**Hand-over after the customer visit: mini hobby servo motor**

The customer sells spares for small radio-controlled airplanes. Pilots need a mini servo that moves one control surface through a pushrod. It comes with two loose single arms and their screw. Volume is 100,000 a year.

**Electrical**
- Five wires, 5 V. The receiver holds all the control electronics.
- Plug: five-way PicoBlade header, 1.25 mm pitch. Ways 1 and 5 drive the motor, at no more than 0.4 A. Ways 2 and 4 carry a 5 V reference, and way 3 returns the position as a share of it.
- Lead at least 120 mm long. A 10 N pull must not reach the joints inside.

**Performance**
- Stall torque 0.12 N·m.
- 60° in 0.15 s or less, unloaded.
- At least 70° each way from centre.
- 2.4 N on the pushrod, held continuously.

**Fit**
- The servo slides in sideways between two rails 28.5 mm apart, in a bay 14 mm wide. Two 1.7 mm screws, 36 mm apart, hold it down on the rails.
- At most 21 mm below the rails' top face, and 21 mm above it with arm and screw fitted. The lead leaves at one end, under the rail.
- At most 16 g complete.
- The shaft takes the arms that pilots already own: 20-tooth spline, 4.8 mm, with a 2 mm screw.
- One arm must offer a pushrod radius of 15 mm or more. The other must turn inside a 17 mm radius, for cramped models. Pushrods end in 0.9 mm wire.

**Use:** outdoors, 0 to 40 °C, often damp. No immersion.

**The maker** moulds small gears and housings, and buys in motors and metal parts. Its tools for hard housings have no side actions. Assembly is by hand, so soldering must be done in the open.

# The design

## What the pushrod and the clock ask for

I put the long arm's outer hole at 16.8 mm. The steady load is then 2.4 N × 16.8 mm = 0.040 N·m. At stall a pushrod in that hole pulls across the shaft with 0.12 / 0.0168 = 7 N.

60° in 0.15 s is 67 rpm. A small 5 V motor that runs at 16,000 rpm may therefore be geared down by 240 at most. With 0.8 mN·m at stall and an assumed 70% efficiency, 213 gives 0.119 N·m, which rounds to the 0.12 asked for. The ratio has to lie between the two.

## Fitting motor, sensor and gears into 28 × 13.5 mm

The body is 28 × 13.5 mm, for a bay of 28.5 × 14. Three parallel axes stand in a row: output, gear pin in the middle, motor. The position sensor is a 9 mm potentiometer on the output's own axis, turned directly by the output gear, so it reads the output itself and not the gears' play.

| Choice | Taken | Alternative | Why it loses |
|---|---|---|---|
| Motor | flat-sided, 8 × 10 × 15 | 10 × 12 | Even a body that fills the 14 mm bay leaves 14 − 2 × 1.2 = 11.6 between its walls; turned, it reaches to 0.4 from the middle, where the case screw's post stands |
| Gear stages | four, stacked on two axes | three | The third wheel lands on the middle pin. A 9 mm sensor there reaches 4.5 toward the motor, which starts at 2.4 |
| Output bearing | tube reaching down into a cupped wheel | bearing above the teeth only | It leaves the sensor's shaft 9 N of the mesh force, not 6 |
| Housing | case, cover and a deck that carries everything | middle shell with a partition | The sensor's tags would sit 12 mm up a narrow well, out of reach of a soldering iron |

## Four stages to 213:1

42/9 × 42/10 × 33/10 × 33/10 = 213. The output then turns at 75 rpm, or 60° in 0.13 s.

| Stage | Teeth | Module | Face | Pinion on wheel | Root stress at stall, MPa (estimates) |
|---|---|---|---|---|---|
| 1 | 9:42 | 0.25 | 0.8 | PA6 on PA6 | 8 / 11 |
| 2 | 10:42 | 0.25 | 1.0 | PA6 on acetal | 23 / 33 |
| 3 | 10:33 | 0.30 | 2.0 | acetal on PA6-GF30 | 25 / 55 |
| 4 | 10:33 | 0.30 | 4.2 | PA6-GF30 on acetal | 53 / 42 |

Damp PA6 bears about 45 MPa, acetal 65 and damp PA6-GF30 110. The least margin is the output wheel's, 65/42 = 1.55. Nylon runs against acetal in the three loaded stages. The first wheel is the only one in plain nylon, and its 0.08 mm of backlash leaves room to swell by 0.7%. Lasting damp can swell PA6 by more, so this stage needs more backlash or a drier nylon such as PA12.

The first and third gears run on a hardened 1 mm pin, held in deck and cover. The last mesh loads it with 27 N between seats that are 10.2 mm apart behind their lead-ins: 27 × 7.5 × 2.7 / 10.2 = 54 N·mm, or about 550 MPa, which hardened steel bears. The second gear runs on the sensor's 1.4 mm shaft.

## Keeping the load off the sensor

The last mesh pushes with 0.12 N·m / 4.49 mm (base radius) = 27 N, centred 8.5 mm above the seam. The journal, about 5 mm across, runs 5.5 mm long in the cover's tube, centred at 10.7. The sensor's bush ends at 1.1. The tube's share is (8.5 − 1.1) / (10.7 − 1.1) = 77%. I estimate the stress in the sensor's shaft at under 160 MPa with a pushrod in the long arm's outer hole pulling the worst way.

The output gear presses on the flatted shaft with 0.04 mm of grip. A lug on its rim meets two ribs in the cover 85° either side of centre, 5° beyond the commanded travel. They touch on 2.1 mm² at a radius of about 4.5 mm, so stall puts 27 N / 2.1 = 13 MPa on them.

## Motor torque against need

The motor draws 0.33 A at stall. At its continuous 0.15 A, with 0.02 A idling, the output gives 0.12 × 0.13 / 0.31 = 0.05 N·m against the 0.040 needed. The winding then sheds 0.15² × 15 Ω = 0.34 W. There is no brake; the receiver's loop holds position.

## Pieces, materials and what moulding asks

At 100,000 a year every piece that isn't bought is injection moulded.

| Piece | Material | What the process asks of the shape |
|---|---|---|
| Case | ABS | 0.6° draft; lead slot open at the rim, so no side action |
| Cover | ABS | one core forms gear room, pin seat and the whole output bore |
| Deck | ABS | skirt cored out round post, motor and screw heads |
| Pinion | PA6 | one gate on its closed end |
| First, second, third gear | PA6, acetal, PA6-GF30 | three gates each, in wells clear of the thrust faces |
| Output gear | acetal | journal drafted like its bore; gates in wells |
| Long and short arm | PA6 | socket and holes all open along one axis |
| Boot | TPE | sliding pin for the bore |

The gear train is precision work. Bores up to 2 mm are held to ±0.032 and larger fits to ±0.038, by lapping the core pins. At those limits the grip on the sensor's shaft lies between 0.008 and 0.072 mm, less the shaft's own tolerance and the acetal's creep, which must still be worked out.

Bought: motor with knurled shaft, 5 kΩ potentiometer, gear pin, 100 nF capacitor across the motor's tags, screws, heat-shrink sleeve, wire, plug and contacts.

## A lead that is soldered before the case goes on

Five 28 AWG wires are twisted and gathered in a sleeve inside a soft boot. The boot sits in a slot of the case's end wall, and a tongue on the cover closes the slot above it. The sleeve's inner end is a 5 mm cuff that bears on the boot when the lead is pulled. Two wires run to the motor, one on each side of the central post, and three curve up to the sensor. None crosses a moving joint.

## Two arms

The long arm has five holes, from 8.4 to 16.8 mm. The short arm has its first hole at 6.1 and its tip at 12.6 + 2.6 = 15.2 mm. Its two side holes are 1.0 mm, since 0.8 would be 0.1 too small for the pushrod's wire. That leaves 1.70 − 0.50 − 0.65 = 0.55 mm of nylon between each of them and the 1.3 mm end hole. Both sockets are 0.04 mm tight on the spline.

## Assembly and service

1. Press the pinion on the motor and solder on the capacitor.
2. Push the pin into the deck; bond in motor and potentiometer.
3. Stack the three gears with grease. Press on the output gear while a blade in the sensor shaft's rear slot holds it at centre.
4. Fit the cover and drive four screws from below.
5. Seat the boot on the tongue, solder the wires and run the gearbox slowly to both stops.
6. Slide on the case and drive its single central screw.

That one screw gives access to the joints, and four more open the gears. Motor and sensor are bonded and can't be replaced singly.

## Check against the brief

| Target | Verdict |
|---|---|
| Rails 28.5, bay 14 | met: 28 × 13.5 |
| Screws 36 apart | met: 2 mm holes |
| 21 below, 21 above | met: 19, and 18.4 to the arm screw's head |
| 16 g | 14 g estimated; to be weighed |
| Stall 0.12 N·m | 0.119 calculated, at an assumed 70% efficiency; to be tested, and a shortfall needs a stronger motor |
| 60° in 0.15 s | 0.13 s calculated, without the gears' drag or the time to get up to speed, which have 0.02 s left; to be worked out from the rotor's inertia and tested |
| 70° each way | met: 80° |
| 2.4 N continuous | met by calculation; motor temperature to be tested |
| 0.4 A | met at stall: 0.33 A; a reversal at full speed can briefly draw nearly twice that, so the receiver must limit it; the customer has yet to say if it does |
| Header and wire order | met: pitch 1.25; ways 1 and 5 motor, 2 and 4 reference, 3 position |
| Lead 120 mm | met: about 135 mm |
| Lead under the rail | met for rails up to 9 mm thick: the boot's top is 9.2 below their top face |
| 10 N pull | to be tested; first the cuff needs a part of its own, as a 3.2 mm sleeve can't shrink to 5 |
| Spline and arm screw | 20 teeth, 4.8 mm and a 2 mm screw, as asked; the spline's limits must be set and tried on pilots' arms |
| Arms: radius 15, swing 17 | met: 16.8, and 15.2 |
| Pushrod wire 0.9 | met: all holes are 1.0 or 1.3 mm |
| 0 to 40 °C, damp | to be tested, once the first stage has more backlash or a drier nylon |
| No side actions in hard housings; open soldering | met |

Trade-offs, and what they leave open:
- There is no clutch. A crash can strip the output wheel, and so can a run on to a stop at full speed after the position wire breaks. I must ask the customer whether the receiver then cuts the motor, and whether crashes call for a clutch.
- I estimate 2.5° of play at the arm, most of it from the bearings. The loop corrects the average position but not the looseness; whether the airplanes stand it is a question for the customer.
- The tight fits need lapped cores and regular measuring. With ordinary moulding limits many output gears would sit loose on the sensor's shaft.
- The shaft is sized for a pushrod at 16.8 mm. In the short arm's first hole, at 6.1, stall pulls with 0.12 / 0.0061 = 20 N, not 7. The sensor's bush then takes about 18 N, not 10, which could raise the stress in its shaft from 160 to 280 MPa. Annealed 304 yields at about 215, so the shaft must be of a harder steel or the arms' inner holes must move outward. That case is to be tested.
- Only the lead exit has any seal. If the damp test lets water in, seam and output shaft need seals too.

design.py (build123d, millimetres) builds the pieces and their assembly, and ends with product, the parts list, where each made piece names the folder of its shop programs. Its other words: bodies: what moves as one, the first standing still; joins: how the copies of a body hold; joints: a tree, each at 0 in the pose drawn; stops: copies that meet at the end of a range; couples: gears, screws, belts and cables; cables: drawn only; order: each copy with the way it comes from, and how far; show: about six seconds of the product at work; beside: lies by the product; yearly: how many are made in a year; spec: the ratings, loads, sizes and flows of such a product; drives: what moves each axis; tools: tool points with their payload; tolerances: datums, sizes and fits that matter, by piece. Part 1 of 2:

FILE: design.py
"""The servo's own frame: Z along the output shaft, X along the case toward the motor, Y across the thickness."""

from bisect import bisect
from collections import namedtuple
from itertools import accumulate
from math import acos, atan2, copysign, cos, degrees, pi, prod, radians, sin, tan

from build123d import *


# ---- All mouldings
WALL = 1.2
RIM_WALL = 1.0  # at the rebates that take the deck
DRAFT = 0.6  # degrees
LEAD_IN = 0.3
SLIP = 0.05  # a side, between pieces that locate each other
SNUG = 0.02  # play of the motor's and potentiometer's shafts in their bushes, and of these in the deck
PIN_PLAY = 0.01  # of the gear pin in its two seats
INNER_EDGE = 0.3
RUN = 0.04  # on the diameter of a gear's bore, whose core pin is lapped to suit its ground shaft
JOURNAL_RUN = 0.08  # on the output's journal, where both faces are moulded
END_PLAY = 0.07  # at each of the three thrust faces of a stack
FINE_D, FINE_LIMIT, FIT_LIMIT = 2, 0.032, 0.038  # each way on the train's fits: up to FINE_D across, and above it
SEAT_ZONE = 0.1  # across the zone in which the axis of each seat lies, in deck and cover

# ---- Axes: the gear pin stands in the middle, the output on one side of it and the motor on the other
CENTRES = 6.5
OUT_X = -CENTRES
MOTOR_X = 6.4
TRAVEL, OVERTRAVEL = 80, 5  # each way: the most that is commanded, and from there to the stop

# ---- Case, heights from the base
LENGTH, WIDTH, SEAM = 28, 13.5, 19
CASE_CORNER, BASE_EDGE = 1.2, 0.9
FLOOR, ROOM_CORNER = 1.5, 0.6  # the floor takes the case screw's pull
RECESS_D, RECESS_DEPTH = 3.3, 1.5
DIMPLE_X, DIMPLE_D, DIMPLE_DEPTH, GATE_PIP_D = -6, 1.8, 0.3, 0.8
POST_D, POST_JOINT = 3.7, 10.5  # the case's tube meets the deck's post at this height
REST_T, REST_GAP, REST_PLAY = 1, 8.2, 0.2  # two ribs behind the motor
SLOT_W = 7.4  # for the boot
VEE_W, VEE_H, VEE_INSET = 0.6, 0.4, 0.55  # the edges of the cover's tongue run in grooves of the slot

# ---- Cover, heights from the seam
SHOULDER, COVER_CORNER = 7.5, 0.6
FLANGE_SPAN, FLANGE_T, FLANGE_CORNER, FLANGE_EDGE = 41, 1.5, 0.8, 0.4
MOUNT_PITCH, MOUNT_D = 36, 2
TOWER_D, TOWER_TOP, TOWER_EDGE = 13.3, 13.5, 0.9
TURRET_D, TURRET_TOP, TURRET_EDGE = 6.3, 12.1, 1
TOWER_ROOM_D, TURRET_ROOM_D = 11.2, 4.4
PIP_D, PIP_TOP, PIP_EDGE = 3, 13, 0.3
GROOVE_X, GROOVE_R = 12.7, 0.5
ROOF = TOWER_TOP - WALL
BEARING_TUBE_D = 7  # the tube hangs from the roof down into the output wheel
STOP_ANGLE = 20
TONGUE_T = 1.3  # at its root

# ---- Deck, heights from the seam
DECK_T, SKIRT = 1.1, 2
THRUST_D = 3
HORSESHOE_D = 4.8
SIDE_RELIEF = 4.4  # the skirt is open beside the motor's round sides
CORE_OUT = (2.8, 2.4, 3.3)  # length, width and offset of the two pockets beside the post
END_RELIEF = (1.2, 3.6)  # depth and width of the notch behind the motor
SCREW_X, SCREW_Y, SCREW_ROOM, SCREW_BOSS_R = 11.75, 4.5, 1.3, 1.6
SCREW_PLACES = [(i * SCREW_X, j * SCREW_Y) for i in (-1, 1) for j in (-1, 1)]

# ---- Pan-head thread-forming screws: diameter, length; pilot and clearance holes
DECK_SCREW, DECK_PILOT, DECK_CLEAR = (1.2, 5), 0.95, 1.3
CASE_SCREW, CASE_PILOT, CASE_CLEAR = (1.6, 14), 1.25, 1.8
ARM_SCREW, ARM_PILOT, ARM_CLEAR = (2, 4.5), 1.6, 2.2
ARM_SCREW_PITCH, ARM_SCREW_CORE, ARM_SCREW_HEAD_H = 0.9, 1.5, 1.3
TIP_ROOM = 0.7
HEAD_RATIO, CROWN_RATIO, POINT_RATIO = 1.9, 0.83, 0.8  # head diameter, head height and length of the point, in diameters

# ---- Gear train: four spur stages, 213 to 1 in all
# Nylon runs on acetal in the three loaded stages. Only the first wheel is plain nylon, and its backlash leaves it room to swell by 0.7%.
# With all bearing play taken up the contact ratio is 1.15 or more, and at stall the roots of the teeth see at most
# 23 MPa in plain nylon (which bears 45 when damp), 42 in acetal (65) and 55 in the third gear's glass-filled nylon (110).
# angle: pressure angle; shift: of the pinion's profile; addenda: of pinion and wheel, in modules
Stage = namedtuple("Stage", "module pinion wheel face centres angle shift addenda backlash")
STAGE_1 = Stage(0.25, 9, 42, 0.8, MOTOR_X, 22.5, 0.4, (0.95, 1.05), 0.08)
STAGE_2 = Stage(0.25, 10, 42, 1, CENTRES, 22.5, 0.45, (0.95, 1.15), 0.05)
STAGE_3 = Stage(0.3, 10, 33, 2, CENTRES, 20, 0.75, (0.85, 1.2), 0.04)
STAGE_4 = Stage(0.3, 10, 33, 4.2, CENTRES, 25, 0.2, (1, 1), 0.03)
TIP_CLEARANCE = 0.3  # in modules
TOOTH_CHAMFER = 0.2  # on the end of each pinion, over which its wheel slides into mesh
GATE_WELL_D, GATE_WELL_DEPTH, GATES = 1.2, 0.3, 3  # the wheels' gates tear off in wells, away from the thrust faces
WEB_GATE_R, HUB_GATE_R = 3.2, 2.6
GEAR_GAP, WHEEL_GAP = 0.3, 0.4  # from a wheel to the housing, and to the next wheel
GEAR_1_Z = DECK_T + GEAR_GAP
GEAR_2_Z = GEAR_1_Z + STAGE_1.face + WHEEL_GAP
GEAR_3_Z = GEAR_2_Z + STAGE_2.face + WHEEL_GAP
OUTPUT_Z = GEAR_3_Z + STAGE_3.face + WHEEL_GAP
STACK_TOP = OUTPUT_Z + STAGE_4.face + GEAR_GAP
PINION_Z, PINION_H, PINION_BORE = 0.9, 2.5, 0.97
PIN_D, PIN_LENGTH, PIN_Z = 1, 14, -1.8
WHEEL_R = STAGE_1.centres - STAGE_1.module * (STAGE_1.pinion / 2 + STAGE_1.shift - STAGE_1.addenda[1])

# ---- Output gear: the shaft is the 20-tooth spline of 4.8 that micro servo arms take
# Its journal runs 5.5 long in the cover's tube, from the tower's top down past the middle of the teeth inside the cupped wheel,
# so the cover takes four fifths of the last mesh's force, and the potentiometer's shaft stays under 160 MPa at stall.
SPLINE_TEETH, SPLINE_D, SPLINE_ROOT_D = 20, 4.8, 4.3
SPLINE_GRIP = 0.04  # the arms' sockets are so much tight, once the nylon is conditioned
SHAFT_TOP = 16.5
JOURNAL_D = 4.9  # at the tower's top; journal and bore have the same draft
CUP_D, WEB_T, CUP_EDGE = 7.3, 1.1, 0.2
OUTPUT_GAP = 0.15  # from the cup's floor to the tube, and from the lug to the roof
LUG_R, LUG_ANGLE = 5.25, 36  # meets a stop on 2.1 mm2, which bears three times the stall torque
SOCKET_GRIP, SOCKET_RAMP, SOCKET_LAND = 0.04, 1.2, 2  # tight all round the flatted shaft

# ---- Motor, size M20
MOTOR_D, MOTOR_FLATS, MOTOR_LENGTH = 10, 8, 15
MOTOR_BUSH_D, MOTOR_BUSH_H = 4, 0.6
MOTOR_SHAFT_D, MOTOR_SHAFT_OUT = 1, 2.7
KNURL_D, KNURL_TEETH, KNURL_Z, KNURL_LENGTH = 1.06, 16, 1.2, 1.3  # under the pinion
MOTOR_TAG, MOTOR_TAG_Y = (1.6, 0.3, 2), 3.2
MOTOR_RPM, MOTOR_STALL, EFFICIENCY = 16000, 0.0008, 0.7  # stall torque in N m
IDLE_AMPS, RATED_AMPS, STALL_AMPS = 0.02, 0.15, 0.33  # the rated current leaves 0.34 W in the winding of 15 ohms
RATIO = prod(stage.wheel / stage.pinion for stage in (STAGE_1, STAGE_2, STAGE_3, STAGE_4))
STALL = round(MOTOR_STALL * RATIO * EFFICIENCY, 2)  # 0.12 N m
RATED = round(STALL * (RATED_AMPS - IDLE_AMPS) / (STALL_AMPS - IDLE_AMPS), 2)  # 0.05 N m
WORKING = round(STALL / 3, 2)  # the pushrod's load, 0.04 N m
CAPACITOR_D, CAPACITOR_LENGTH, CAPACITOR_LEG_D, CAPACITOR_X, CAPACITOR_DROP = 2.2, 3.6, 0.4, 3.5, 1.25

# ---- Potentiometer
POT_D, POT_H, POT_KEY = 9, 4.5, (0.8, 1.6)
POT_BUSH_D = 2.6
POT_SHAFT_D, POT_GRIP = 1.4, 4.4  # the shaft reaches so far into the output gear, which seats on its end
POT_FLAT, POT_FLAT_LENGTH = 0.4, 3.5  # the flat lies 0.4 from the axis
POT_ROTOR_D, POT_ROTOR_T = 6, 0.8  # carries the wiper and holds the shaft endwise
POT_SLOT = (0.4, 0.6)  # in the shaft's rear end, for the blade that holds it at its centre
POT_TAG, POT_TAG_X, POT_TAG_PITCH = (0.3, 1, 2.3), 2.7, 2

# ---- Boot, along its own axis from the wall's outer face: (from, to, width, height)
BOOT_Z = 7
BOOT_FLANGE = (-1.9, -1.05, 8.2, 5.6)
BOOT_NECK = (-1.05, 0, 7, 4.2)
BOOT_PAD = (0, 0.5, 8.2, 5.6)
BOOT_WAIST = (0.5, 1.1, 6, 4.2)
BOOT_COLLAR = (1.1, 1.8, 7, 4.9)
BOOT_ROOT, BOOT_TIP, BOOT_LENGTH, BOOT_CORNER = (6, 4.4), (4.2, 3.9), 6, 0.5
SLEEVE_D, SLEEVE_BORE, SLEEVE_END = 2.9, 2.5, 9.5
CUFF_D, CUFF_LENGTH = 5, 1.5  # bears flat on the boot when the lead is pulled, and is too large for the slot
SLEEVE_START = BOOT_FLANGE[0] - CUFF_LENGTH
BOOT_BORE, BOOT_SQUEEZE = 2.7, 0.2  # stretched over the sleeve, and pressed down by the tongue

# ---- Plug: mates with a five-way Molex PicoBlade header, pitch 1.25
WAYS, PLUG_PITCH = 5, 1.25
PLUG_BODY, PLUG_FLANGE, PLUG_RIB = (6.8, 4.4, 3.2), (8, 0.8), (0.3, 0.7)
CAVITY, PIN_ENTRY = (1, 3.9, 1.9), 0.6
WINDOW, WINDOW_Y, LANCE_SLIT = (0.8, 0.9), 3.2, (0.25, 1.9, 0.3)
CONTACT, CONTACT_Y, BARB = (0.96, 3.3, 1.86), 0.6, 0.35

# ---- Arms: either one goes on the spline, under the arm screw
ARM_HUB_D, ARM_HUB_H, ARM_T, ARM_EDGE = 7.2, 4, 1.4, 0.3
HEAD_SEAT_D, ARM_FLOOR = 4, 0.6  # the screw's head is sunk into the arm's outer face
ROD_HOLE, ROD_PITCH = 1, 2.1
LONG_ROOT_W, LONG_TIP_W, LONG_REACH, LONG_HOLES = 5.4, 3.6, 16.8, 5
SHORT_ROOT_W, SHORT_TIP_W, SHORT_REACH, SHORT_HOLES, SHORT_FIRST = 5.8, 5.2, 12.6, 3, 6.1
SHORT_END_HOLE, SIDE_HOLE, SIDE_HOLE_AT = 1.3, 1, (11.5, 1.3)

LONG_ARM_AT, SHORT_ARM_AT = (11, 3.9, -50), (10.7, -10.3, 132)
ARM_SCREW_AT, PLUG_AT = (20.2, 20.2, -41), (23.6, 49.1, 55)

# ---- Lead: five wires of 28 AWG, twisted right-handed; its centre line has a point at each half turn
WIRE_D, BUNDLE_R, TWIST_R, OPEN_R = 0.9, 0.78, 0.95, 1.5  # the wires' ring in the sleeve, in the twist and where it opens
LEAD_LINE = [(-6.2, -14, 6), (-1.8, -18.8, 3.5), (6.1, -21.3, 2), (14.8, -20.5, 1.5), (23.8, -17.4, 1.5),
             (31.6, -13.3, 1.5), (38, -7.4, 1.5), (43.4, -0.6, 1.5), (47.3, 7, 1.5), (49.2, 14.8, 1.5),
             (49.3, 21.8, 1.5), (47.3, 28.6, 1.5), (43.1, 34.4, 1.5), (38.3, 39.3, 1.6), (32.4, 44, 2)]
SLEEVE_TURNS = (-0.85, -0.62, -0.25)  # at the sleeve's inner end, middle and outer end
WIRE_STEP = 2  # between the points of a wire

ON_FLOOR = (Align.CENTER, Align.CENTER, Align.MIN)
HANGING = (Align.CENTER, Align.CENTER, Align.MAX)


# ======================================================================== Sketches and tools

def gear_outline(teeth, module, angle, shift, addendum, dedendum, thinned=0.0, phase=0.0):
    """An involute spur gear with rounded roots. At phase 0 a tooth points along +X, at 0.5 a gap."""
    alpha, pitch_r = radians(angle), module * teeth / 2
    base_r, tip_r, root_r = pitch_r * cos(alpha), pitch_r + module * (addendum + shift), pitch_r - module * (dedendum - shift)
    foot_r = max(base_r, root_r + 0.35 * module)
    thickness = module * (pi / 2 + 2 * shift * tan(alpha)) - thinned

    def flank(r, side, middle=0.0):
        roll = acos(base_r / r)
        half = thickness / (2 * pitch_r) + tan(alpha) - alpha - tan(roll) + roll
        return polar(r, middle + side * degrees(half))

    step, rising = 360 / teeth, (foot_r, (foot_r + tip_r) / 2, tip_r)
    with BuildLine() as tooth:
        ThreePointArc(*(flank(r, -1) for r in rising))
        ThreePointArc(flank(tip_r, -1), (tip_r, 0), flank(tip_r, 1))
        ThreePointArc(*(flank(r, 1) for r in reversed(rising)))
        ThreePointArc(flank(foot_r, 1), polar(root_r, step / 2), flank(foot_r, -1, step))
    with BuildSketch() as outline:
        make_face([edge.rotate(Axis.Z, (k + phase) * step) for k in range(teeth) for edge in tooth.edges()])
    return outline.sketch


def pinion_outline(stage, phase=0.0):
    """At phase 0 a gap points along -X, at 0.5 a tooth."""
    own, mate = stage.addenda
    return gear_outline(stage.pinion, stage.module, stage.angle, stage.shift, own, mate + TIP_CLEARANCE, phase=phase + (stage.pinion + 1) / 2)


def wheel_outline(stage):
    """The wheel's shift makes up the centre distance, and its teeth give the backlash."""
    mate, own = stage.addenda
    shift = stage.centres / stage.module - (stage.pinion + stage.wheel) / 2 - stage.shift
    return gear_outline(stage.wheel, stage.module, stage.angle, shift, own, mate + TIP_CLEARANCE, stage.backlash)


def spline_outline(fit=0.0):
    """The serration of the output shaft and of the arms' sockets."""
    step = 360 / SPLINE_TEETH
    tooth = [(SPLINE_ROOT_D, -0.4), (SPLINE_D, -0.1), (SPLINE_D, 0.1), (SPLINE_ROOT_D, 0.4)]
    with BuildSketch() as outline:
        Polygon(*(polar((d + fit) / 2, (k + share) * step) for k in range(SPLINE_TEETH) for d, share in tooth), align=None)
    return outline.sketch


def sector(inner_r, outer_r, start, end):
    with BuildSketch() as outline:
        with BuildLine():
            inner = CenterArc((0, 0), inner_r, start, end - start)
            outer = CenterArc((0, 0), outer_r, start, end - start)
            Line(inner @ 0, outer @ 0)
            Line(inner @ 1, outer @ 1)
        make_face()
    return outline.sketch


def motor_outline(play=0.0):
    with BuildSketch() as outline:
        Circle(MOTOR_D / 2 + play)
        Rectangle(MOTOR_FLATS + 2 * play, 2 * MOTOR_D, mode=Mode.INTERSECT)
    return outline.sketch


def slot_outline(start, end, play=0.0):
    """The case's slot or the cover's tongue, with a vee along each edge; x runs inward from the end wall's outer face."""
    half = SLOT_W / 2 - play
    edge = [(start, half), (VEE_INSET - VEE_W / 2, half), (VEE_INSET, half + VEE_H), (VEE_INSET + VEE_W / 2, half), (end, half)]
    with BuildSketch() as outline:
        Polygon(*reversed(edge), *((x, -y) for x, y in edge), align=None)
    return outline.sketch


def flatted_shaft():
    with BuildSketch() as outline:
        Circle(POT_SHAFT_D / 2)
        with Locations((POT_FLAT, 0)):
            Rectangle(POT_SHAFT_D, POT_SHAFT_D, align=(Align.MIN, Align.CENTER), mode=Mode.SUBTRACT)
    return outline.sketch


def chamfered(outline, bottom, top, tip_r, size):
    """A toothed outline from bottom to top, with the upper ends of its teeth chamfered."""
    with BuildPart() as toothed:
        extrude(level(bottom) * outline, top - bottom, (0, 0, 1))
        with BuildSketch(Plane.XZ):
            Polygon((tip_r - size, top), (tip_r + size, top - 2 * size), (tip_r + size, top), align=None)
        revolve(axis=Axis.Z, mode=Mode.SUBTRACT)
    return toothed.part


def pinion_teeth(stage, bottom, top, phase=0.0):
    tip_r = stage.module * (stage.pinion / 2 + stage.shift + stage.addenda[0])
    return chamfered(pinion_outline(stage, phase), bottom, top, tip_r, TOOTH_CHAMFER)


def gate_wells(r):
    """A ring of wells in a wheel's underside."""
    with BuildPart() as wells:
        with PolarLocations(r, GATES):
            Cylinder(GATE_WELL_D / 2, GATE_WELL_DEPTH, align=ON_FLOOR)
    return wells.part


def bore(d, depth, lead_in=LEAD_IN):
    """The room of a hole that enters at z = 0 and runs up, with its lead-in."""
    with BuildPart() as room:
        with BuildSketch(Plane.XZ):
            Polygon((0, 0), (d / 2 + lead_in, 0), (d / 2, lead_in), (d / 2, depth), (0, depth), align=None)
        revolve(axis=Axis.Z)
    return room.part


def journal_d(z):
    """The output's journal at height z."""
    return JOURNAL_D + 2 * (TOWER_TOP - z) * tan(radians(DRAFT))


def rings(part, z, *diameters):
    """The circular edges of those diameters at height z."""
    circles = part.edges().filter_by(GeomType.CIRCLE).filter_by_position(Axis.Z, z - SLIP, z + SLIP)
    return [edge for edge in circles if any(abs(2 * edge.radius - d) < 2 * SLIP for d in diameters)]


def polar(r, angle):
    return r * cos(radians(angle)), r * sin(radians(angle))


def level(z, x=0.0):
    """A sketch plane at height z, centred on the axis at x."""
    return Plane((x, 0, z), x_dir=(1, 0, 0), z_dir=(0, 0, 1))


def downward(z, x=0.0):
    """Where a bore starts that runs down from height z."""
    return Location((x, 0, z), (180, 0, 0))


# ======================================================================== Housing

def boot_slot():
    """The room in the case's end wall that boot and tongue slide down."""
    with BuildPart() as slot:
        extrude(level(SEAM, -LENGTH / 2) * slot_outline(-WALL / 2, 1.5 * WALL), BOOT_Z - BOOT_NECK[3] / 2 - SEAM, taper=DRAFT)
    return slot.part


def make_case():
    with BuildPart() as case:
        with BuildSketch(level(SEAM)):
            RectangleRounded(LENGTH, WIDTH, CASE_CORNER)
        extrude(amount=-SEAM, taper=DRAFT)
        fillet(case.faces().sort_by(Axis.Z)[0].edges(), BASE_EDGE)

        with BuildPart(mode=Mode.SUBTRACT) as room:
            with BuildSketch(level(SEAM)):
                RectangleRounded(LENGTH - 2 * WALL, WIDTH - 2 * WALL, ROOM_CORNER)
            extrude(amount=FLOOR - SEAM, taper=DRAFT)
            fillet(room.faces().sort_by(Axis.Z)[0].edges(), INNER_EDGE)
            with BuildSketch(level(SEAM)):
                RectangleRounded(LENGTH - 2 * RIM_WALL, WIDTH - 2 * RIM_WALL, ROOM_CORNER)
            extrude(amount=-SKIRT - 2 * SLIP, taper=DRAFT)
        chamfer(case.faces().sort_by(Axis.Z)[-1].inner_wires()[0].edges(), LEAD_IN)
        add(boot_slot(), mode=Mode.SUBTRACT)

        # Boss and tube for the case screw
        for r, top in ((RECESS_D / 2 + RIM_WALL, RECESS_DEPTH + WALL), (CASE_CLEAR / 2 + WALL, POST_JOINT)):
            with BuildSketch(level(FLOOR)):
                Circle(r)
            extrude(amount=top - FLOOR, taper=DRAFT)
        fillet(rings(case, FLOOR, RECESS_D + 2 * RIM_WALL) + rings(case, WALL + RECESS_DEPTH, CASE_CLEAR + 2 * WALL), INNER_EDGE)
        with BuildSketch():
            Circle(RECESS_D / 2)
        extrude(amount=RECESS_DEPTH, taper=DRAFT, mode=Mode.SUBTRACT)
        with BuildSketch(level(RECESS_DEPTH)):
            Circle(CASE_CLEAR / 2)
        extrude(amount=POST_JOINT - RECESS_DEPTH, taper=-DRAFT, mode=Mode.SUBTRACT)

        # Ribs behind the motor
        rib_length = (WIDTH - WALL - REST_GAP) / 2
        with BuildSketch(level(WALL / 2, MOTOR_X)):
            with GridLocations(0, REST_GAP + rib_length, 1, 2):
                Rectangle(REST_T, rib_length)
        extrude(amount=SEAM - MOTOR_LENGTH - REST_PLAY - WALL / 2, taper=DRAFT)

        # Dimple round the gate
        with BuildSketch(level(0, DIMPLE_X)):
            Circle(DIMPLE_D / 2)
            Circle(GATE_PIP_D / 2, mode=Mode.SUBTRACT)
        extrude(amount=DIMPLE_DEPTH, mode=Mode.SUBTRACT)
    return case.part


def make_cover():
    ceiling, tube_end = SHOULDER - WALL, OUTPUT_Z + WEB_T + OUTPUT_GAP
    with BuildPart() as cover:
        with BuildSketch():
            RectangleRounded(FLANGE_SPAN, WIDTH, FLANGE_CORNER)
        extrude(amount=FLANGE_T, taper=DRAFT)
        fillet(cover.faces().sort_by(Axis.Z)[-1].edges(), FLANGE_EDGE)
        with BuildSketch():
            RectangleRounded(LENGTH, WIDTH, COVER_CORNER)
        extrude(amount=SHOULDER, taper=DRAFT)
        with GridLocations(MOUNT_PITCH, 0, 2, 1):
            Cylinder(MOUNT_D / 2, FLANGE_T, align=ON_FLOOR, mode=Mode.SUBTRACT)

        # Tower over the output gear, turret over the last pinion, pip over the gear pin
        for x, d, top, edge in ((OUT_X, TOWER_D, TOWER_TOP, TOWER_EDGE), (0, TURRET_D, TURRET_TOP, TURRET_EDGE), (0, PIP_D, PIP_TOP, PIP_EDGE)):
            with BuildPart() as tower:
                with BuildSketch(level(SHOULDER, x)):
                    Circle(d / 2)
                extrude(amount=top - SHOULDER, taper=DRAFT)
                fillet(tower.faces().sort_by(Axis.Z)[-1].edges(), edge)

        # Groove across the shoulder at the motor end
        with BuildSketch(Plane.XZ):
            with Locations((GROOVE_X, SHOULDER)):
                Circle(GROOVE_R)
        extrude(amount=WIDTH, both=True, mode=Mode.SUBTRACT)

        # Gear room: a rebate for the deck, then the room between the corner bosses, scooped for the wheels
        with BuildPart(mode=Mode.SUBTRACT) as room:
            for flare, depth, taper in ((0, DECK_T, 0), (LEAD_IN, LEAD_IN, 45)):
                with BuildSketch():
                    RectangleRounded(LENGTH - 2 * (RIM_WALL - flare), WIDTH - 2 * (RIM_WALL - flare), ROOM_CORNER + flare)
                extrude(amount=depth, taper=taper)
            # The tongue's root is left standing
            with Locations((-LENGTH / 2, 0, 0)):
                Box(2 * TONGUE_T, SLOT_W - 2 * SLIP, DECK_T, align=ON_FLOOR, mode=Mode.SUBTRACT)
                Box(2 * RIM_WALL, SLOT_W + 2 * VEE_H, DECK_T, align=ON_FLOOR, mode=Mode.SUBTRACT)
            with BuildPart():
                with BuildSketch(level(DECK_T)):
                    Rectangle(LENGTH - 2 * TONGUE_T, WIDTH - 2 * WALL)
                extrude(amount=ceiling - DECK_T, taper=DRAFT)
                with BuildSketch(level(ceiling)):
                    with GridLocations(2 * (SCREW_X + SCREW_BOSS_R), 2 * (SCREW_Y + SCREW_BOSS_R), 2, 2):
                        RectangleRounded(4 * SCREW_BOSS_R, 4 * SCREW_BOSS_R, SCREW_BOSS_R / 2)
                extrude(amount=DECK_T - ceiling, taper=DRAFT, mode=Mode.SUBTRACT)
            scoop_d = WIDTH - 2 * RIM_WALL - SLIP
            rooms = [(OUT_X, scoop_d, DECK_T, ceiling), (0, scoop_d, DECK_T, ceiling),
                     (OUT_X, TOWER_ROOM_D, ceiling, ROOF), (0, TURRET_ROOM_D, ceiling, TURRET_TOP - RIM_WALL)]
            for x, d, bottom, top in rooms:
                with BuildSketch(level(bottom, x)):
                    Circle(d / 2)
                extrude(amount=top - bottom, taper=DRAFT)
            # Ledge behind the groove
            with Locations((GROOVE_X, 0, ceiling)):
                Box(2 * GROOVE_R + WALL, WIDTH, GROOVE_R, align=HANGING, mode=Mode.SUBTRACT)
            # Boss for the pin, tube for the output's journal, and two stop ribs that tie the tube to the tower
            for x, d, end in ((0, PIP_D, STACK_TOP), (OUT_X, BEARING_TUBE_D, tube_end)):
                with BuildSketch(level(ROOF, x)):
                    Circle(d / 2)
                extrude(amount=end - ROOF, taper=DRAFT, mode=Mode.SUBTRACT)
            fillet(rings(room, ROOF, BEARING_TUBE_D), CUP_EDGE)
            face, foot = 180 - TRAVEL - OVERTRAVEL - LUG_ANGLE / 2, OUTPUT_Z + STAGE_4.face + OUTPUT_GAP + SLIP
            for start, end in ((face - STOP_ANGLE, face), (-face, STOP_ANGLE - face)):
                with BuildSketch(level(ROOF, OUT_X)):
                    add(sector(JOURNAL_D / 2, TOWER_ROOM_D / 2 + SLIP, start, end))
                extrude(amount=foot - ROOF, taper=DRAFT, mode=Mode.SUBTRACT)

        # Bore for the output's journal, seat for the pin and pilot holes for the deck screws
        with BuildSketch(level(TOWER_TOP, OUT_X)):
            Circle((JOURNAL_D + JOURNAL_RUN) / 2)
        extrude(amount=tube_end - TOWER_TOP, taper=-DRAFT, mode=Mode.SUBTRACT)
        chamfer(rings(cover, tube_end, journal_d(tube_end) + JOURNAL_RUN), LEAD_IN)
        with Locations((0, 0, STACK_TOP)):
            add(bore(PIN_D + PIN_PLAY, PIN_Z + PIN_LENGTH + 2 * SLIP - STACK_TOP), mode=Mode.SUBTRACT)
        with Locations(*((x, y, DECK_T) for x, y in SCREW_PLACES)):
            add(bore(DECK_PILOT, DECK_SCREW[1] + TIP_ROOM - DECK_T), mode=Mode.SUBTRACT)

        # Tongue that closes the case's slot and holds the boot down
        extrude(level(0, -LENGTH / 2) * slot_outline(0, TONGUE_T, SLIP), BOOT_Z + BOOT_NECK[3] / 2 - BOOT_SQUEEZE - SEAM, taper=DRAFT)
    return cover.part


def make_deck():
    """Carries motor, potentiometer and gear pin, and pilots both shells"""
    length, width = LENGTH - 2 * (RIM_WALL + SLIP), WIDTH - 2 * (RIM_WALL + SLIP)
    with BuildPart() as deck:
        with BuildSketch(level(DECK_T)):
            RectangleRounded(length, width, ROOM_CORNER)
        extrude(amount=-DECK_T - SKIRT, taper=DRAFT)

        # Pockets for the motor and the keyed potentiometer
        extrude(level(-SKIRT, MOTOR_X) * motor_outline(SLIP), SKIRT, (0, 0, 1), mode=Mode.SUBTRACT)
        chamfer(deck.faces().sort_by(Axis.Z)[0].inner_wires()[0].edges(), LEAD_IN)
        with Locations((OUT_X, 0, -SKIRT)):
            add(bore(POT_D + SLIP, SKIRT), mode=Mode.SUBTRACT)
        with Locations((-length / 2, 0, 0)):
            Box(length / 2, POT_KEY[1] + 2 * SLIP, SKIRT, align=HANGING, mode=Mode.SUBTRACT)

        # Notch that the cover's tongue keys into
        with Locations((-LENGTH / 2, 0, 0)):
            Box(2 * (TONGUE_T + SLIP), SLOT_W, 2 * SKIRT, mode=Mode.SUBTRACT)

        # The skirt is cored out beside the post, round the motor and round the screw heads
        with BuildSketch():
            with Locations((MOTOR_X, 0)):
                Rectangle(SIDE_RELIEF, WIDTH)
            with GridLocations(0, 2 * CORE_OUT[2], 1, 2):
                RectangleRounded(*CORE_OUT[:2], ROOM_CORNER)
            with Locations((length / 2, 0)):
                RectangleRounded(2 * END_RELIEF[0], END_RELIEF[1], ROOM_CORNER)
            with GridLocations(2 * (SCREW_X + SCREW_ROOM), 2 * (SCREW_Y + SCREW_ROOM), 2, 2):
                RectangleRounded(4 * SCREW_ROOM, 4 * SCREW_ROOM, SCREW_ROOM)
        extrude(amount=-SKIRT, mode=Mode.SUBTRACT)

        # Post for the case screw
        with BuildSketch(level(-SKIRT)):
            Circle(POST_D / 2)
        extrude(amount=POST_JOINT - SEAM + SKIRT, taper=DRAFT)
        with Locations((0, 0, POST_JOINT - SEAM)):
            add(bore(CASE_PILOT, RECESS_DEPTH + CASE_SCREW[1] + TIP_ROOM - POST_JOINT), mode=Mode.SUBTRACT)

        # Thrust faces: a ring under the first gear, a horseshoe that reaches past it to the second
        with BuildSketch(level(DECK_T)):
            Circle(THRUST_D / 2)
        extrude(amount=GEAR_1_Z - END_PLAY - DECK_T)
        with BuildSketch(level(DECK_T)):
            with Locations((OUT_X, 0)):
                Circle(HORSESHOE_D / 2)
            Circle(WHEEL_R + GEAR_GAP, mode=Mode.SUBTRACT)
            with Locations((OUT_X + POT_SHAFT_D / 4, 0)):
                Rectangle(HORSESHOE_D, HORSESHOE_D, align=(Align.MIN, Align.CENTER), mode=Mode.SUBTRACT)
        extrude(amount=GEAR_2_Z - END_PLAY - DECK_T)

        with Locations(downward(GEAR_1_Z - END_PLAY)):
            add(bore(PIN_D + PIN_PLAY, GEAR_1_Z - END_PLAY - PIN_Z), mode=Mode.SUBTRACT)
        with Locations((OUT_X, 0, 0)):
            add(bore(POT_BUSH_D + SNUG, GEAR_2_Z), mode=Mode.SUBTRACT)
        with Locations((MOTOR_X, 0, 0)):
            add(bore(MOTOR_BUSH_D + SNUG, DECK_T), mode=Mode.SUBTRACT)
        # The screws pass through notches that open toward the corners
        with BuildSketch():
            for x, y in SCREW_PLACES:
                SlotCenterPoint((x + copysign(WALL, x), y + copysign(WALL, y)), (x, y), DECK_CLEAR)
        extrude(amount=DECK_T, mode=Mode.SUBTRACT)
    return deck.part


# ======================================================================== Gears

def make_pinion():
    """Pressed over the knurl of the motor's shaft, down to the floor of its blind bore"""
    with BuildPart() as pinion:
        add(pinion_teeth(STAGE_1, 0, PINION_H))
        add(bore(PINION_BORE, MOTOR_SHAFT_OUT - PINION_Z), mode=Mode.SUBTRACT)
    return pinion.part


def compound_gear(stage, next_stage, height, shaft_d, phase=0.0):
    """A stage's wheel with the next stage's pinion on top of it, free on its shaft"""
    with BuildPart() as gear:
        extrude(wheel_outline(stage), stage.face, (0, 0, 1))
        add(pinion_teeth(next_stage, stage.face, height - END_PLAY, phase))
        add(bore(shaft_d + RUN, height), mode=Mode.SUBTRACT)
        add(gate_wells(WEB_GATE_R), mode=Mode.SUBTRACT)
    return gear.part


def make_first_gear():
    return compound_gear(STAGE_1, STAGE_2, GEAR_3_Z - GEAR_1_Z, PIN_D)


def make_second_gear():
    """Has more end play than the others, since the length of the potentiometer's shaft sets its room"""
    return compound_gear(STAGE_2, STAGE_3, OUTPUT_Z - SLIP - GEAR_2_Z, POT_SHAFT_D, phase=0.5)


def make_third_gear():
    return compound_gear(STAGE_3, STAGE_4, STACK_TOP - GEAR_3_Z, PIN_D)


def make_output_gear():
    face, lug_top, journal_top, top = STAGE_4.face, ROOF - OUTPUT_GAP - OUTPUT_Z, TOWER_TOP - OUTPUT_Z, SHAFT_TOP - OUTPUT_Z
    with BuildPart() as gear:
        # Cupped wheel; the stop lug rises through the teeth at its back, which never come into mesh
        extrude(wheel_outline(STAGE_4), face, (0, 0, 1))
        extrude(sector(JOURNAL_D / 2, LUG_R, 180 - LUG_ANGLE / 2, 180 + LUG_ANGLE / 2), lug_top, (0, 0, 1))
        with BuildSketch(level(WEB_T)):
            Circle(CUP_D / 2)
        extrude(amount=lug_top - WEB_T, taper=-DRAFT, mode=Mode.SUBTRACT)
        add(gate_wells(HUB_GATE_R), mode=Mode.SUBTRACT)

        # Journal
        foot_d = journal_d(OUTPUT_Z + WEB_T)
        with BuildSketch(level(WEB_T)):
            Circle(foot_d / 2)
        extrude(amount=journal_top - WEB_T, taper=DRAFT)
        fillet(rings(gear, WEB_T, CUP_D, foot_d), CUP_EDGE)

        # Spline with a chamfered end and the pilot hole for the arm screw
        add(chamfered(spline_outline(), journal_top, top, SPLINE_D / 2, LEAD_IN))
        with Locations(downward(top)):
            add(bore(ARM_PILOT, ARM_SCREW[1] - ARM_FLOOR + TIP_ROOM), mode=Mode.SUBTRACT)

        # Socket for the potentiometer's shaft: a round guide, a ramp that turns the flat into line, a tight D and a floor to seat on
        guide_r, tight_r, flat = POT_SHAFT_D / 2 + SLIP, (POT_SHAFT_D - SOCKET_GRIP) / 2, POT_FLAT - SOCKET_GRIP / 2
        land = POT_GRIP - SOCKET_LAND
        ramp = land - SOCKET_RAMP
        with BuildPart(mode=Mode.SUBTRACT):
            with BuildSketch(Plane.XZ):
                Polygon((0, 0), (guide_r + LEAD_IN, 0), (guide_r, LEAD_IN), (guide_r, ramp), (tight_r, land), (tight_r, POT_GRIP), (0, POT_GRIP), align=None)
            revolve(axis=Axis.Z)
            with BuildSketch(Plane.XZ):
                Polygon((guide_r + SLIP, ramp - SLIP), (guide_r + SLIP, POT_GRIP), (flat, POT_GRIP), (flat, land), align=None)
            extrude(amount=POT_SHAFT_D, both=True, mode=Mode.SUBTRACT)
    return gear.part


# ======================================================================== Arms and boot

def servo_arm(root_w, tip_w, reach, holes):
    """A single arm with its socket up. holes: (x, y, diameter)."""
    with BuildPart() as arm:
        with BuildSketch():
            with BuildLine():
                Polyline((reach, tip_w / 2), (0, root_w / 2), (0, -root_w / 2), (reach, -tip_w / 2))
                ThreePointArc((reach, -tip_w / 2), (reach + tip_w / 2, 0), (reach, tip_w / 2))
            make_face()
        extrude(amount=ARM_T)
        fillet(arm.faces().sort_by(Axis.Z)[-1].edges(), ARM_EDGE)
        with BuildPart() as hub:
            with BuildSketch():
                Circle(ARM_HUB_D / 2)
            extrude(amount=ARM_HUB_H, taper=DRAFT)
            fillet(hub.faces().sort_by(Axis.Z)[-1].edges(), ARM_EDGE)
        extrude(level(ARM_T) * spline_outline(-SPLINE_GRIP), ARM_HUB_H - ARM_T, (0, 0, 1), mode=Mode.SUBTRACT)
        with Locations((0, 0, ARM_HUB_H)):
            Cone(SPLINE_D / 2 - LEAD_IN, SPLINE_D / 2 + LEAD_IN / 2, 1.5 * LEAD_IN, align=HANGING, mode=Mode.SUBTRACT)
        with BuildSketch():
            Circle(ARM_CLEAR / 2)
            for x, y, d in holes:
                with Locations((x, y)):
                    Circle(d / 2)
        extrude(amount=ARM_T, mode=Mode.SUBTRACT)
        Cylinder(HEAD_SEAT_D / 2, ARM_T - ARM_FLOOR, align=ON_FLOOR, mode=Mode.SUBTRACT)
    return arm.part


def make_long_arm():
    holes = [(LONG_REACH - k * ROD_PITCH, 0, ROD_HOLE) for k in range(LONG_HOLES)]
    return servo_arm(LONG_ROOT_W, LONG_TIP_W, LONG_REACH, holes)


def make_short_arm():
    holes = [(SHORT_FIRST + k * ROD_PITCH, 0, ROD_HOLE) for k in range(SHORT_HOLES)]
    holes += [(SHORT_REACH, 0, SHORT_END_HOLE), *((SIDE_HOLE_AT[0], side * SIDE_HOLE_AT[1], SIDE_HOLE) for side in (-1, 1))]
    return servo_arm(SHORT_ROOT_W, SHORT_TIP_W, SHORT_REACH, holes)


def make_boot():
    with BuildPart() as boot:
        for start, end, width, height in (BOOT_FLANGE, BOOT_NECK, BOOT_PAD, BOOT_WAIST, BOOT_COLLAR):
            with BuildSketch(level(start)):
                RectangleRounded(width, height, BOOT_CORNER)
            extrude(amount=end - start)
        for z, size in ((BOOT_COLLAR[1], BOOT_ROOT), (BOOT_LENGTH, BOOT_TIP)):
            with BuildSketch(level(z)):
                RectangleRounded(*size, BOOT_CORNER)
        loft(ruled=True)
        # The bore's inner mouth is left square, for the sleeve's cuff to bear on
        with Locations((0, 0, BOOT_FLANGE[0])):
            Cylinder(BOOT_BORE / 2, BOOT_LENGTH - BOOT_FLANGE[0], align=ON_FLOOR, mode=Mode.SUBTRACT)
    return boot.part


# ======================================================================== Bought parts

def make_motor():
    """Can, bushes and solder tags; the front face is z = 0"""
    with BuildPart() as motor:
        extrude(motor_outline(), MOTOR_LENGTH, (0, 0, -1))
        fillet(motor.faces().sort_by(Axis.Z)[-1].edges(), LEAD_IN)
        with Locations((0, 0, -MOTOR_LENGTH / 2)):
            Cylinder(MOTOR_BUSH_D / 2, MOTOR_LENGTH + 2 * MOTOR_BUSH_H)
            Cylinder((MOTOR_SHAFT_D + SNUG) / 2, 2 * MOTOR_LENGTH, mode=Mode.SUBTRACT)
        with Locations(level(-MOTOR_LENGTH)):
            with GridLocations(0, 2 * MOTOR_TAG_Y, 1, 2):
                Box(*MOTOR_TAG, align=HANGING)
    return motor.part


def make_motor_shaft():
    """With a straight knurl at its end"""
    with BuildPart() as shaft:
        with Locations((0, 0, MOTOR_SHAFT_OUT)):
            Cylinder(MOTOR_SHAFT_D / 2, MOTOR_SHAFT_OUT + MOTOR_LENGTH + MOTOR_BUSH_H, align=HANGING)
        chamfer(shaft.edges().filter_by(GeomType.CIRCLE), MOTOR_SHAFT_D / 10)
        with BuildSketch(level(KNURL_Z)):
            Polygon(*(polar((MOTOR_SHAFT_D - SLIP if k % 2 else KNURL_D) / 2, 180 * k / KNURL_TEETH) for k in range(2 * KNURL_TEETH)), align=None)
        extrude(amount=KNURL_LENGTH)
    return shaft.part


def make_capacitor():
    """Axial ceramic capacitor, its legs bent to lie along the motor's tags"""
    leg_y = MOTOR_TAG_Y - (MOTOR_TAG[1] + CAPACITOR_LEG_D) / 2
    with BuildPart() as capacitor:
        Cylinder(CAPACITOR_D / 2, CAPACITOR_LENGTH, rotation=(90, 0, 0))
        fillet(capacitor.edges().filter_by(GeomType.CIRCLE), CAPACITOR_D / 4)
        tip = -CAPACITOR_X - MOTOR_TAG[0] / 2
        with BuildLine() as legs:
            FilletPolyline((tip, -leg_y), (0, -leg_y), (0, leg_y), (tip, leg_y), radius=1.5 * CAPACITOR_LEG_D)
        with BuildSketch(Plane((tip, -leg_y, 0), z_dir=(1, 0, 0))):
            Circle(CAPACITOR_LEG_D / 2)
        sweep(path=legs.wire())
    return capacitor.part


def make_potentiometer():
    """Body with key lug, bush and three tags; the mounting face is z = 0"""
    with BuildPart() as pot:
        Cylinder(POT_D / 2, POT_H, align=HANGING)
        chamfer(pot.edges().filter_by(GeomType.CIRCLE), LEAD_IN)
        with Locations((-POT_D / 2, 0, 0)):
            Box(2 * POT_KEY[0], POT_KEY[1], SKIRT, align=HANGING)
        Cylinder(POT_BUSH_D / 2, DECK_T, align=ON_FLOOR)
        Cylinder((POT_SHAFT_D + SNUG) / 2, 2 * POT_H, mode=Mode.SUBTRACT)
        with Locations((0, 0, -POT_H / 2)):
            Cylinder(POT_ROTOR_D / 2 + GEAR_GAP, POT_ROTOR_T + RUN, mode=Mode.SUBTRACT)
        with Locations((POT_TAG_X, 0, -POT_H)):
            with GridLocations(0, POT_TAG_PITCH, 1, 3):
                Box(*POT_TAG, align=HANGING)
    return pot.part


def make_potentiometer_shaft():
    """With its rotor, a slot at the rear and a flat at the front"""
    flat_start = OUTPUT_Z + POT_GRIP - POT_FLAT_LENGTH
    with BuildPart() as shaft:
        with Locations((0, 0, -POT_H)):
            Cylinder(POT_SHAFT_D / 2, POT_H + flat_start, align=ON_FLOOR)
            Box(POT_SLOT[0], POT_SHAFT_D, POT_SLOT[1], align=ON_FLOOR, mode=Mode.SUBTRACT)
        with Locations((0, 0, -POT_H / 2)):
            Cylinder(POT_ROTOR_D / 2, POT_ROTOR_T)
        extrude(level(flat_start) * flatted_shaft(), POT_FLAT_LENGTH, (0, 0, 1))
        chamfer(shaft.faces().sort_by(Axis.Z)[-1].edges(), POT_SHAFT_D / 10)
    return shaft.part


def make_gear_pin():
    with BuildPart() as pin:
        Cylinder(PIN_D / 2, PIN_LENGTH, align=ON_FLOOR)
        chamfer(pin.edges().filter_by(GeomType.CIRCLE), PIN_D / 10)
    return pin.part


def pan_head(d, height):
    """A screw's head with its cross recess; it bears at z = 0."""
    head_r, crown_r, rim = HEAD_RATIO * d / 2, 0.65 * d, 0.58 * height
    with BuildPart() as head:
        with BuildSketch(Plane.XZ):
            with BuildLine():
                Polyline((crown_r, height), (0, height), (0, 0), (head_r, 0), (head_r, rim))
                TangentArc((head_r, rim), (crown_r, height), tangent=(0, 1))
            make_face()
        revolve(axis=Axis.Z)
        for plane in (Plane.XZ, Plane.YZ):
            with BuildSketch(plane):
                Polygon((-d / 2, height), (-d / 8, height / 4), (d / 8, height / 4), (d / 2, height), align=None)
            extrude(amount=d / 9, both=True, mode=Mode.SUBTRACT)
    return head.part


def tapping_screw(d, length):
    with BuildPart() as screw:
        with BuildSketch(Plane.XZ):
            Polygon((0, 0), (0, -length), (d / 10, -length), (d / 2, POINT_RATIO * d - length), (d / 2, 0), align=None)
        revolve(axis=Axis.Z)
        add(pan_head(d, CROWN_RATIO * d))
    return screw.part


def make_deck_screw():
    return tapping_screw(*DECK_SCREW)


def make_case_screw():
    return tapping_screw(*CASE_SCREW)


def make_arm_screw():
    (d, length), pitch, core_r = ARM_SCREW, ARM_SCREW_PITCH, ARM_SCREW_CORE / 2
    with BuildPart() as groove:
        with BuildSketch(Plane.XZ):
            Polygon((core_r, -pitch / 4), (d / 2 + SLIP, -0.47 * pitch), (d / 2 + SLIP, 0.47 * pitch), (core_r, pitch / 4), align=None)
        sweep(path=Edge.make_helix(pitch, pitch, core_r), is_frenet=True)
    with BuildPart() as screw:
        with Locations(Rot(0, 0, 90)):
            Cylinder(d / 2, length, align=HANGING)
        chamfer(screw.faces().sort_by(Axis.Z)[0].edges(), LEAD_IN)
        for turn in range(round(length / pitch) + 2):
            with Locations((0, 0, -(turn + 0.4) * pitch)):
                add(groove.part, mode=Mode.SUBTRACT)
        add(pan_head(d, ARM_SCREW_HEAD_H))
    return screw.part


def make_sleeve():
    with BuildPart() as sleeve:
        for d, end in ((SLEEVE_D, SLEEVE_END), (CUFF_D, BOOT_FLANGE[0])):
            with BuildSketch(level(SLEEVE_START)):
                Circle(d / 2)
                Circle(SLEEVE_BORE / 2, mode=Mode.SUBTRACT)
            extrude(amount=end - SLEEVE_START)
    return sleeve.part


def make_plug():
    """The wires enter at y = 0, the header's pins from +Y."""
    width, length, height = PLUG_BODY
    from_rear = (Align.CENTER, Align.MIN, Align.CENTER)
    with BuildPart() as plug:
        Box(width, length, height, align=from_rear)
        chamfer(plug.faces().sort_by(Axis.Y)[-1].edges(), LEAD_IN)
        Box(*PLUG_FLANGE, height, align=from_rear)
        with Locations((0, 0, -height / 4)):
            Box(width + 2 * PLUG_RIB[0], length - 2 * LEAD_IN, PLUG_RIB[1], align=from_rear)
        with GridLocations(PLUG_PITCH, 0, WAYS, 1):
            Box(*CAVITY, align=from_rear, mode=Mode.SUBTRACT)
            Box(PIN_ENTRY, length, PIN_ENTRY, align=from_rear, mode=Mode.SUBTRACT)
            with Locations((0, WINDOW_Y, 0)):
                Box(*WINDOW, height, align=ON_FLOOR, mode=Mode.SUBTRACT)
        with Locations((0, WINDOW_Y - LANCE_SLIT[1] / 2, height / 2)):
            with GridLocations(PLUG_PITCH, 0, WAYS + 1, 1):
                Box(*LANCE_SLIT, align=HANGING, mode=Mode.SUBTRACT)
    return plug.part


def make_contact():
    """Crimp barrel, socket and the barb that catches in the plug's window"""
    width, length, height = CONTACT
    with BuildPart() as contact:
        with Locations((0, CONTACT_Y + length / 2, 0)):
            Box(width, length, height)
        with Locations((0, CONTACT_Y + length, 0)):
            Box(PIN_ENTRY / 2, length, PIN_ENTRY, mode=Mode.SUBTRACT)
        heel = WINDOW_Y - WINDOW[1] / 2
        with BuildSketch(Plane.YZ):
            Polygon((heel, height / 2), (heel + WINDOW[1] - SLIP, height / 2), (heel, height / 2 + BARB), align=None)
        extrude(amount=WINDOW[0] / 2 - SLIP, both=True)
    return contact.part


# ======================================================================== Places

BASE = Plane((0, LENGTH / 2, WIDTH / 2), x_dir=(0, 1, 0), z_dir=(-1, 0, 0)).location
DECK = BASE * Pos(0, 0, SEAM)
UP, DOWN, ABOVE = [-1, 0, 0], [1, 0, 0], [0, 0, 1]
BOOT_X = -LENGTH / 2 + (SEAM - BOOT_Z) * tan(radians(DRAFT)) + SLIP
SLEEVE_MOUTH_X = BOOT_X - SLEEVE_START
BOOT = BASE * Plane((BOOT_X, 0, BOOT_Z), x_dir=(0, 1, 0), z_dir=(-1, 0, 0)).location


def lying(x, y, heading, z=0.0):
    return Location((x, y, z), (0, 0, heading))


PLUG = lying(*PLUG_AT, PLUG_BODY[2] / 2)
CONTACTS = [PLUG * Pos((k - (WAYS - 1) / 2) * PLUG_PITCH, 0, 0) for k in range(WAYS)]

SCREW_TILT = atan2((HEAD_RATIO - 1) * ARM_SCREW[0] / 2, ARM_SCREW[1] - LEAD_IN)
ARM_SCREW_PLACE = lying(*ARM_SCREW_AT, HEAD_RATIO * ARM_SCREW[0] / 2 * cos(SCREW_TILT)) * Rot(0, degrees(SCREW_TILT) - 90, 0)


def point(place, x=0.0, y=0.0, z=0.0):
    return (place * Pos(x, y, z)).position


def way(place, x, y, z):
    return (point(place, x, y, z) - point(place)).normalized()


# ======================================================================== Wires

def lead_stations():
    """Distances along the lead, its centre line there, and its shape: turns of twist, radius of the ring, how far it has fanned out."""
    outward, inward = way(BOOT, 0, 0, 1), way(PLUG, 0, 1, 0)
    centres = [*(point(BOOT, z=z) for z in (SLEEVE_START, SLEEVE_END / 2, SLEEVE_END)), *map(Vector, LEAD_LINE), point(PLUG)]
    last = (len(LEAD_LINE) - 1) / 2
    shapes = [*(Vector(turn, BUNDLE_R, 0) for turn in SLEEVE_TURNS), *(Vector(k / 2, TWIST_R, 0) for k in range(len(LEAD_LINE) - 1)),
              Vector(last - 0.05, OPEN_R, 0.3), Vector(last, OPEN_R, 1)]
    headings = [outward] * 3 + [(b - a).normalized() for a, b in zip(centres[2:], centres[4:])] + [inward]
    runs = [0, *accumulate((b - a).length for a, b in zip(centres, centres[1:]))]
    rates = [Vector(), *((shapes[k + 2] - shapes[k]) / (runs[k + 2] - runs[k]) for k in range(len(runs) - 2)), Vector()]
    return runs, list(zip(centres, headings)), list(zip(shapes, rates))


LEAD_RUNS, LEAD_CENTRES, LEAD_SHAPES = lead_stations()


def between(stations, run):
    """The value at that distance along the lead, on a cubic through (value, slope) stations."""
    k = min(max(bisect(LEAD_RUNS, run) - 1, 0), len(LEAD_RUNS) - 2)
    (a, p), (b, q), span = stations[k], stations[k + 1], LEAD_RUNS[k + 1] - LEAD_RUNS[k]
    t = (run - LEAD_RUNS[k]) / span
    return (a * (1 + 2 * t) + p * (t * span)) * (1 - t) ** 2 + (b * (3 - 2 * t) - q * ((1 - t) * span)) * t ** 2


def in_lead(run, lag, contact):
    """Where a wire lies at that distance. lag: its place in the ring of five; contact: its place in the plug.
    The wires keep one order all along the twist"""
    centre, (turn, radius, fanned) = between(LEAD_CENTRES, run), between(LEAD_SHAPES, run)
    ahead = (between(LEAD_CENTRES, run + 0.01) - centre).normalized()
    right = ahead.cross(Vector(ABOVE)).normalized()
    high, across = polar(radius, 360 * (turn - lag / WAYS))
    flat = (contact - (WAYS - 1) / 2) * PLUG_PITCH
    return centre + right * (across + (flat - across) * fanned) + right.cross(ahead) * (high * (1 - fanned ** 2))


def to_motor(side):
    """From a motor tag past the post toward the boot"""
    tag_z = SEAM - MOTOR_LENGTH - MOTOR_TAG[2] / 2
    return [(point(BASE, MOTOR_X - MOTOR_TAG[0] / 2, side * MOTOR_TAG_Y, tag_z), way(BASE, -1, 0, 0)),
            (point(BASE, 0, side * MOTOR_TAG_Y, tag_z + WIRE_D / 2), way(BASE, -1, 0, 0.2)),
            (point(BASE, SLEEVE_MOUTH_X / 2, side * MOTOR_TAG_Y, BOOT_Z - WIRE_D), way(BASE, -1, -side * 0.4, 0.4))]

def to_potentiometer(tag):
    """From a potentiometer tag in a quarter turn toward the boot"""
    x, y, z = OUT_X + POT_TAG_X, tag * POT_TAG_PITCH, SEAM - POT_H - POT_TAG[2]
    ahead, down = polar(z - BOOT_Z - WIRE_D / 2, 45)
    return [(point(BASE, x, y, z), way(BASE, 0, 0, -1)),
            (point(BASE, x - 0.4 * ahead, 0.85 * y, z - down), way(BASE, -1, -tag * 0.2, -1))]


def wire(colour, inside, lag, contact):
    """One wire, from its tag through the boot and the twist to its contact."""
    route, steps = list(inside), round(LEAD_RUNS[-1] / WIRE_STEP)
    for run in (LEAD_RUNS[-1] * k / steps for k in range(steps)):
        spot = in_lead(run, lag, contact)
        route.append((spot, (in_lead(run + 0.01, lag, contact) - spot).normalized()))
    route.append((point(CONTACTS[contact], y=CONTACT_Y), way(PLUG, 0, 1, 0)))
    return {"d": WIRE_D, "finish": f"{colour} plastic", "through": [["case", list(spot), list(heading)] for spot, heading in route]}


# ======================================================================== Assembly

MOTOR = "brushed DC motor M20, 8 x 10 x 15, knurled shaft 1, 5 V, 16000 rpm, 0.33 A and 0.8 mN m at stall"
POTENTIOMETER = "servo potentiometer 9 mm, 5k linear, 220 deg, flatted stainless shaft 1.4"
DECK_SCREWS = [f"Deck screw-{k + 1}" for k in range(len(SCREW_PLACES))]
PLUG_CONTACTS = [f"Plug contact-{k + 1}" for k in range(WAYS)]


def hinge(name, x, z, **more):
    return {"name": name, "type": "hinge", "on": "case", "moves": name, "at": list(point(DECK, x, 0, z)), "axis": UP, **more}


def step_up(stage):
    """Turns of the pinion for one of the wheel."""
    return -stage.wheel / stage.pinion


def fit(z, d, x=0.0):
    """The limits of a round face of that diameter, at height z on the axis at x."""
    limit = FINE_LIMIT if d <= FINE_D else FIT_LIMIT
    return {"at": [x - d / 2, 0, z], "size": [-limit, limit]}


def seat(z, d, x=0.0):
    """A fit that also places one of the train's axes."""
    return {**fit(z, d, x), "position": SEAT_ZONE}


if __name__ == "__main__":
    deck_screw, contact = make_deck_screw(), make_contact()
    assembly = Compound(children=[
        BASE * make_case(),  # Case-1
        DECK * make_cover(),  # Cover-1
        DECK * make_deck(),  # Deck-1
        DECK * Pos(MOTOR_X, 0, 0) * make_motor(),  # Motor-1
        DECK * Pos(MOTOR_X, 0, 0) * make_motor_shaft(),  # Motor shaft-1
        DECK * Pos(MOTOR_X, 0, PINION_Z) * make_pinion(),  # Pinion-1
        DECK * Pos(MOTOR_X + CAPACITOR_X, 0, -MOTOR_LENGTH - CAPACITOR_DROP) * make_capacitor(),  # Capacitor-1
        DECK * Pos(OUT_X, 0, 0) * make_potentiometer(),  # Potentiometer-1
        DECK * Pos(OUT_X, 0, 0) * make_potentiometer_shaft(),  # Potentiometer shaft-1
        DECK * Pos(0, 0, PIN_Z) * make_gear_pin(),  # Gear pin-1
        DECK * Pos(0, 0, GEAR_1_Z) * make_first_gear(),  # First gear-1
        DECK * Pos(OUT_X, 0, GEAR_2_Z) * make_second_gear(),  # Second gear-1
        DECK * Pos(0, 0, GEAR_3_Z) * make_third_gear(),  # Third gear-1
        DECK * Pos(OUT_X, 0, OUTPUT_Z) * make_output_gear(),  # Output gear-1
        *[DECK * Location((x, y, 0), (180, 0, 0)) * deck_screw for x, y in SCREW_PLACES],  # Deck screw
        BASE * downward(RECESS_DEPTH) * make_case_screw(),  # Case screw-1
        BOOT * make_boot(),  # Boot-1
        BOOT * make_sleeve(),  # Sleeve-1
        PLUG * make_plug(),  # Plug-1
        *[place * contact for place in CONTACTS],  # Plug contact
        lying(*LONG_ARM_AT) * make_long_arm(),  # Long arm-1
        lying(*SHORT_ARM_AT) * make_short_arm(),  # Short arm-1
        ARM_SCREW_PLACE * make_arm_screw(),  # Arm screw-1
    ])

product = {
    "name": "Five-wire mini servo with arms, short lead",
    "yearly": 100000,
    "pieces": {
        "Case": {"folder": "case", "material": "ABS", "finish": "black plastic"},
        "Cover": {"folder": "cover", "material": "ABS", "finish": "black plastic"},
        "Deck": {"folder": "deck", "material": "ABS", "finish": "black plastic"},
        "Pinion": {"folder": "pinion", "material": "PA6", "finish": "white plastic"},
        "First gear": {"folder": "first_gear", "material": "PA6", "finish": "white plastic"},
        "Second gear": {"folder": "second_gear", "material": "acetal (POM)", "finish": "white plastic"},
        "Third gear": {"folder": "third_gear", "material": "PA6-GF30", "finish": "white plastic"},
        "Output gear": {"folder": "output_gear", "material": "acetal (POM)", "finish": "white plastic"},
        "Long arm": {"folder": "long_arm", "material": "PA6", "finish": "white plastic"},
        "Short arm": {"folder": "short_arm", "material": "PA6", "finish": "white plastic"},
        "Boot": {"folder": "boot", "material": "TPE", "finish": "black rubber"},
        "Motor": {"bought": MOTOR, "material": "steel", "finish": "zinc steel", "grams": 4.2},
        "Motor shaft": {"bought": MOTOR, "material": "steel", "finish": "steel", "grams": 0.12},
        "Potentiometer": {"bought": POTENTIOMETER, "material": "bakelite", "finish": "green plastic", "grams": 0.8},
        "Potentiometer shaft": {"bought": POTENTIOMETER, "material": "stainless steel 304", "finish": "steel", "grams": 0.17},
        "Capacitor": {"bought": "axial ceramic capacitor 100 nF 50 V", "finish": "#d9a030 plastic", "grams": 0.1},
        "Gear pin": {"bought": f"hardened and ground steel shaft {PIN_D} x {PIN_LENGTH}", "material": "steel", "finish": "steel", "grams": 0.09},
        "Deck screw": {"bought": "TAPPING {}x{}".format(*DECK_SCREW)},
        "Case screw": {"bought": "TAPPING {}x{}".format(*CASE_SCREW), "finish": "blackened steel"},
        "Arm screw": {"bought": "pan-head screw for plastics {} x {}, blunt, nickel plated".format(*ARM_SCREW), "material": "steel", "finish": "nickel", "grams": 0.18},
        "Sleeve": {"bought": "heat-shrink sleeve 3.2, polyolefin, adhesive-lined", "finish": "black plastic", "grams": 0.04},
        "Plug": {"bought": "plug housing, 5 ways, pitch 1.25, PicoBlade type", "material": "PA6", "finish": "white plastic", "grams": 0.07},
        "Plug contact": {"bought": "crimp contact for 28 AWG, 1 A, PicoBlade type", "material": "phosphor bronze", "finish": "tin", "grams": 0.02},
    },
    "bodies": {
        "case": ["Case-1"],
        "output": ["Output gear-1", "Potentiometer shaft-1"],
        "third gear": ["Third gear-1"],
        "second gear": ["Second gear-1"],
        "first gear": ["First gear-1"],
        "rotor": ["Motor shaft-1", "Pinion-1"],
    },
    "joins": [
        ["Pinion-1", "Motor shaft-1", "press"],
        ["Output gear-1", "Potentiometer shaft-1", "press"],
        ["Potentiometer-1", "Deck-1", "glue"],
        ["Motor-1", "Deck-1", "glue"],
        ["Capacitor-1", "Motor-1", "solder"],
        ["Sleeve-1", "Boot-1", "press"],
        *([name, "Plug-1", "snap"] for name in PLUG_CONTACTS),
    ],
    "joints": [
        hinge("output", OUT_X, TOWER_TOP, range=[-TRAVEL, TRAVEL]),
        hinge("third gear", 0, GEAR_3_Z),
        hinge("second gear", OUT_X, GEAR_2_Z),
        hinge("first gear", 0, GEAR_1_Z),
        hinge("rotor", MOTOR_X, 0),
    ],
    "stops": [{"joint": "output", "at": end, "between": ["Output gear-1", "Cover-1"]} for end in (-TRAVEL - OVERTRAVEL, TRAVEL + OVERTRAVEL)],
